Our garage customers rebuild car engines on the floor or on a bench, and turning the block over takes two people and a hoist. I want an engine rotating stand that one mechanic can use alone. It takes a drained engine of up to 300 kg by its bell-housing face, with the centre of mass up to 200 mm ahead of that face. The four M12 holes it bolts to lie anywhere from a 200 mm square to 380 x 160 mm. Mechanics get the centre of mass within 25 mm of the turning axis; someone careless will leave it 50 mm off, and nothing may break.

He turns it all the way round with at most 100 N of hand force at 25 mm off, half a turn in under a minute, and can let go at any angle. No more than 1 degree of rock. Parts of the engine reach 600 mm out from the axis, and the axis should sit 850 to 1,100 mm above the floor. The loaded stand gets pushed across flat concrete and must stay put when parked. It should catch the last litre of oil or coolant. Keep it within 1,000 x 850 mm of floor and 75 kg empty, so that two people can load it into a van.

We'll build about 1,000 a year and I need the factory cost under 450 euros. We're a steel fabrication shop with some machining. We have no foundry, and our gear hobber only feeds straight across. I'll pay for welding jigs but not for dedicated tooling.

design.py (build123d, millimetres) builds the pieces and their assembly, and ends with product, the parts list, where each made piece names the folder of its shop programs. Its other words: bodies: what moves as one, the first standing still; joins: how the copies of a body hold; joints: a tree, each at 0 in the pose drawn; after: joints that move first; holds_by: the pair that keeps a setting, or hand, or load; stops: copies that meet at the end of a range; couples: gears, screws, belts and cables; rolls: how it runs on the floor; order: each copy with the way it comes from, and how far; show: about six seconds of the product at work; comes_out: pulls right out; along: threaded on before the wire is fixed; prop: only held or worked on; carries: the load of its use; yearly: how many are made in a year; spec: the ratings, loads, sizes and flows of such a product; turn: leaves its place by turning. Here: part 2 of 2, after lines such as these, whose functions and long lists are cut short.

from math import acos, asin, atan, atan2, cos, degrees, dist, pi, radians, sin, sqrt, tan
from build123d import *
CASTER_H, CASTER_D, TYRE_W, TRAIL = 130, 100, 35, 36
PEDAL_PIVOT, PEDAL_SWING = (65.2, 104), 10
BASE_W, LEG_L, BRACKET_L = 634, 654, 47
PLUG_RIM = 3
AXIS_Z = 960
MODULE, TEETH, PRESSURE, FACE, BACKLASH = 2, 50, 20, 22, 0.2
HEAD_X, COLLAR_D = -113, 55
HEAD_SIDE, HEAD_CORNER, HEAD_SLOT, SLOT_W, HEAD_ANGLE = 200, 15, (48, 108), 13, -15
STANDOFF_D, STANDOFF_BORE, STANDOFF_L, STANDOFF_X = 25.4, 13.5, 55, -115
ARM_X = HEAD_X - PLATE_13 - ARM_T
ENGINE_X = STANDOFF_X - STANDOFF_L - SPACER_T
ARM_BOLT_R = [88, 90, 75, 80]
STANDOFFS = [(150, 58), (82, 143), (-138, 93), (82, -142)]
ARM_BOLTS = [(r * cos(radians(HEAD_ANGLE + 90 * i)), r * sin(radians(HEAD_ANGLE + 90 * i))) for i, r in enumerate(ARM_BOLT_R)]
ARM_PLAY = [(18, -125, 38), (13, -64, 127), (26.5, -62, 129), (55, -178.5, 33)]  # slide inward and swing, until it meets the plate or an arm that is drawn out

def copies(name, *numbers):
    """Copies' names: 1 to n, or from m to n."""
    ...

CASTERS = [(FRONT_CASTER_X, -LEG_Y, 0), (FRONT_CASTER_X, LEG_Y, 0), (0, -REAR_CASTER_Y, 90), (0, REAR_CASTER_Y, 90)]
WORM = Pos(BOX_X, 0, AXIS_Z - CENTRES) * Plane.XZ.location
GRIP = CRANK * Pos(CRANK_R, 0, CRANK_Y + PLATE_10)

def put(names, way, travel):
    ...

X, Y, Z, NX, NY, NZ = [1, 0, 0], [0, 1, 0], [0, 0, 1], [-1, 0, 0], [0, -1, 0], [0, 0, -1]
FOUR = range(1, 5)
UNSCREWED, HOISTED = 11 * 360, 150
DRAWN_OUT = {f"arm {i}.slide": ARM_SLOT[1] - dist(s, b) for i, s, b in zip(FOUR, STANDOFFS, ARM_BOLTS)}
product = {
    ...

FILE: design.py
    "joins": [
        *[[a, b, "weld"] for a, b in [  # MIG, in jigs; the tray's ends are seal-welded in short back-steps
            *[(n, "Cross member-1") for n in (*copies("Leg", 2), *copies("Seat bracket", 2), "Seat plate-1", *copies("Caster pad", 3, 4))],
            *zip(copies("Caster pad", 2), copies("Leg", 2)), *[(n, "Seat plate-1") for n in copies("Seat bracket", 2)],
            *[(n, "Post-1") for n in ("Foot plate-1", "Gusset-1", "Sleeve-1", "Housing pad-1")], ("Gusset-1", "Foot plate-1"),
            *[(n, "Tray-1") for n in copies("Tray end", 2)], ("Head plate-1", "Spindle-1"), *zip(copies("Stand-off", 4), copies("Arm", 4))]],
        *[[a, b, "press"] for a, b in [
            *zip(copies("Tube plug", 4), [*copies("Leg", 2), *copies("Seat bracket", 2)]), *[(n, "Cross member-1") for n in copies("Cross plug", 2)],
            *[(n, "Sleeve-1") for n in (*copies("Spindle cup", 2), "Spindle seal-1")], *[(n, "Housing-1") for n in copies("Housing cap", 2)],
            ("Outer ring-1", "Bearing cap-1"), ("Worm seal-1", "Bearing cap-1"), ("Outer ring-2", "Blind cap-1"), *[(n, "Worm shaft-1") for n in copies("Inner ring", 2)]]],
        *[[n, "Housing-1", "snap"] for n in copies("Access plug", 4)],
        *[["Tray-1", n, "rests"] for n in copies("Leg", 2)],
    ],

    "joints": [
        {"name": "crank", "type": "hinge", "on": "frame", "moves": "crank", "at": WORM.position, "axis": NY, "holds_by": ["Wave spring-1", "Drag washer-1"]},
        {"name": "grip", "type": "hinge", "on": "crank", "moves": "grip", "at": GRIP.position, "axis": NY},
        {"name": "head", "type": "hinge", "on": "frame", "moves": "head", "at": [0, 0, AXIS_Z], "axis": X},
        *[{"name": f"clamp {i}", "type": "slide", "on": "head", "moves": f"clamp {i}", "at": [HEAD_X, b[0], AXIS_Z + b[1]], "axis": [0, *b],
           "range": [end - r for end in HEAD_SLOT], "after": {"engine": HOISTED, **DRAWN_OUT}, "holds_by": [f"Plate washer-{i}", "Head plate-1"]}
          for i, b, r in zip(FOUR, ARM_BOLTS, ARM_BOLT_R)],
        *[{"name": f"arm {i}", "type": "turn-slide", "on": f"clamp {i}", "moves": f"arm {i}", "at": [ARM_X, b[0], AXIS_Z + b[1]], "axis": [0, s[0] - b[0], s[1] - b[1]], "about": X,
           "range": {"slide": [-inward, DRAWN_OUT[f"arm {i}.slide"]], "turn": swing}, "holds_by": [f"Arm-{i}", "Head plate-1"],
           "after": {"engine": HOISTED, **{arm: out for arm, out in DRAWN_OUT.items() if arm != f"arm {i}.slide"}}}
          for i, s, b, (inward, *swing) in zip(FOUR, STANDOFFS, ARM_BOLTS, ARM_PLAY)],
        {"name": "engine", "type": "slide", "on": "head", "moves": "engine", "at": [ENGINE_X, 0, AXIS_Z], "axis": NX, "range": [0, HOISTED], "comes_out": True,
         "after": {f"bolt {i}": UNSCREWED for i in FOUR}},
        *[{"name": f"bolt {i}", "type": "screw", "on": "engine", "moves": f"bolt {i}", "at": [STANDOFF_X, y, AXIS_Z + z], "axis": X, "pitch": 1.75,
           "range": [0, UNSCREWED], "comes_out": True} for i, (y, z) in enumerate(STANDOFFS, 1)],
        *[j for i, (x, y, _) in enumerate(CASTERS, 1) for j in (
            {"name": f"swivel {i}", "type": "hinge", "on": "frame", "moves": f"fork {i}", "at": [x, y, CASTER_H], "axis": Z},
            {"name": f"wheel {i}", "type": "hinge", "on": f"fork {i}", "moves": f"wheel {i}", "at": [x + TRAIL, y, CASTER_D / 2], "axis": Y},
            {"name": f"brake {i}", "type": "hinge", "on": f"fork {i}", "moves": f"pedal {i}", "at": [x + PEDAL_PIVOT[0], y, PEDAL_PIVOT[1]], "axis": Y,
             "range": [0, PEDAL_SWING], "holds_by": [f"Caster pedal-{i}", f"Caster fork-{i}"]})],
    ],
    "stops": [{"joint": f"brake {i}", "at": PEDAL_SWING, "between": [f"Caster pedal-{i}", f"Caster tyre-{i}"]} for i in FOUR],
    "couples": [{"follows": "head", "drive": "crank", "ratio": 1 / TEETH, "between": ["Worm wheel-1", "Worm shaft-1"]}],
    "rolls": {"along": X, "wheels": [[f"wheel {i}", f"Caster tyre-{i}"] for i in FOUR]},
    "order": [
        {"put": ["Cross member-1"]},
        put([*copies("Leg", 2), "Seat bracket-1"], NX, 30), put("Seat bracket-2", X, 30), put("Seat plate-1", Z, 30), put(copies("Caster pad", 4), NZ, 30),
        {"group": "column", "steps": [{"put": ["Foot plate-1"]}, put("Post-1", Z, 30), put("Gusset-1", X, 60), put("Sleeve-1", Z, 30), put("Housing pad-1", X, 30)]},
        *[{"group": f"arm {i}", "steps": [{"put": [f"Arm-{i}"]}, put(f"Stand-off-{i}", NX, 40)]} for i in FOUR],
        {"group": "head", "steps": [
            {"put": ["Spindle-1"]}, put("Head plate-1", NX, 30), *[put(f"@arm {i}", NX, 30) for i in FOUR],
            put(copies("Arm washer", 4), NX, 60), put(copies("Arm bolt", 4), NX, 80),
            *[put(copies(name, 4), X, 260) for name in ("Plate washer", "Arm lock washer", "Arm nut")]]},
        {"group": "tray", "steps": [{"put": ["Tray-1"]}, put("Tray end-1", X, 20), put("Tray end-2", NX, 20)]},
        put(copies("Tube plug", 3), NX, 30), put("Tube plug-4", X, 30), put("Cross plug-1", NY, 30), put("Cross plug-2", Y, 30),
        *[put([f"Caster {n}-{i}" for n in ("plate", "fork", "wheel", "tyre", "pedal")], NZ, 30) for i in FOUR],
        *[{"put": copies(name, 8)[i::2], "path": [[0, 0, -12.2], [0, way, 0]]} for name in ("Caster lock washer", "Caster screw") for i, way in enumerate((-60, 60))],
        put(copies("Caster lock washer", 9, 16), NZ, 130), put(copies("Caster screw", 9, 16), NZ, 130),
        put("@column", Z, 30), put(copies("Foot washer", 4), Z, 20), put(copies("Foot bolt", 4), Z, 45),
        put(copies("Foot washer", 5, 8), NZ, 30), put(copies("Foot nut", 4), NZ, 30),
        put("Spindle cup-1", NX, 40), put("Spindle cup-2", X, 30), put("Spindle cone-1", NX, 40), put("Spindle seal-1", NX, 20),
        put("@head", NX, 230), put("Spindle cone-2", X, 110), put("Wheel shim-1", X, 90), put("Wheel spacer-1", X, 90),
        {"group": "worm", "steps": [{"put": ["Worm shaft-1"]}, put("Inner ring-1", NY, 45), put("Inner ring-2", Y, 30)]},
        {"group": "near cap", "steps": [{"put": ["Bearing cap-1"]}, put("Worm seal-1", Y, 30), put("Outer ring-1", Y, 20), put("Shim-1", Y, 20)]},
        {"group": "far cap", "steps": [{"put": ["Blind cap-1"]}, put("Outer ring-2", NY, 20), put("Shim-2", NY, 20)]},
        {"group": "gearbox", "steps": [
            {"put": ["Housing-1"]}, put("@far cap", Y, 20), put(copies("Cap screw", 4, 6), Y, 20), put("@worm", NY, 150),
            put("@near cap", NY, 40), put(copies("Cap screw", 3), NY, 20), put("Worm wheel-1", Z, 130)]},
        put("@gearbox", X, 100), put(copies("Housing washer", 4), X, 90), put(copies("Housing screw", 4), X, 110),
        put(copies("Access plug", 4), X, 10), put(copies("Grease nipple", 2), Y, 20),
        put("Key-1", X, 80), put("Spindle washer-1", X, 50), put("Spindle nut-1", X, 50),
        put("Rear cover-1", X, 20), put(copies("Cover screw", 3), X, 20), put("Housing cap-1", Z, 20), put("Housing cap-2", NZ, 20),
        {"group": "crank", "steps": [{"put": ["Crank-1"]}, put(["Grip pin-1", "Grip-1"], NY, 20), put("Grip nut-1", Y, 20)]},
        put("Drag washer-1", NY, 20), put("Wave spring-1", NY, 20), put("@crank", NY, 20), put("Crank washer-1", NY, 10), put("Crank lock washer-1", NY, 10), put("Crank screw-1", NY, 20),
        put("@tray", Z, 100),
        put(copies("Engine spacer", 4), NX, 20), put("Engine-1", NX, 60), put(copies("Engine washer", 4), X, 10), put(copies("Engine bolt", 4), X, 95),
    ],
    "show": [{"move": {"roll": -200}, "seconds": 1.2}, {"move": {f"brake {i}": PEDAL_SWING for i in FOUR}, "seconds": 0.5},
             {"move": {"crank": 180 * TEETH}, "seconds": 5, "steady": True}],
    "carries": [{"on": ["Engine-1"], "newtons": 2940}],
    "spec": {"size": [None, BASE_W + 2 * PLUG_RIM, None],
             "work": [{"drive": "crank", "by": "hand", "out": "head", "travel": 360 / TEETH, "newtons": 90000}],
             "loads": [{"joint": "head", "newton_metres": 160}]},
}
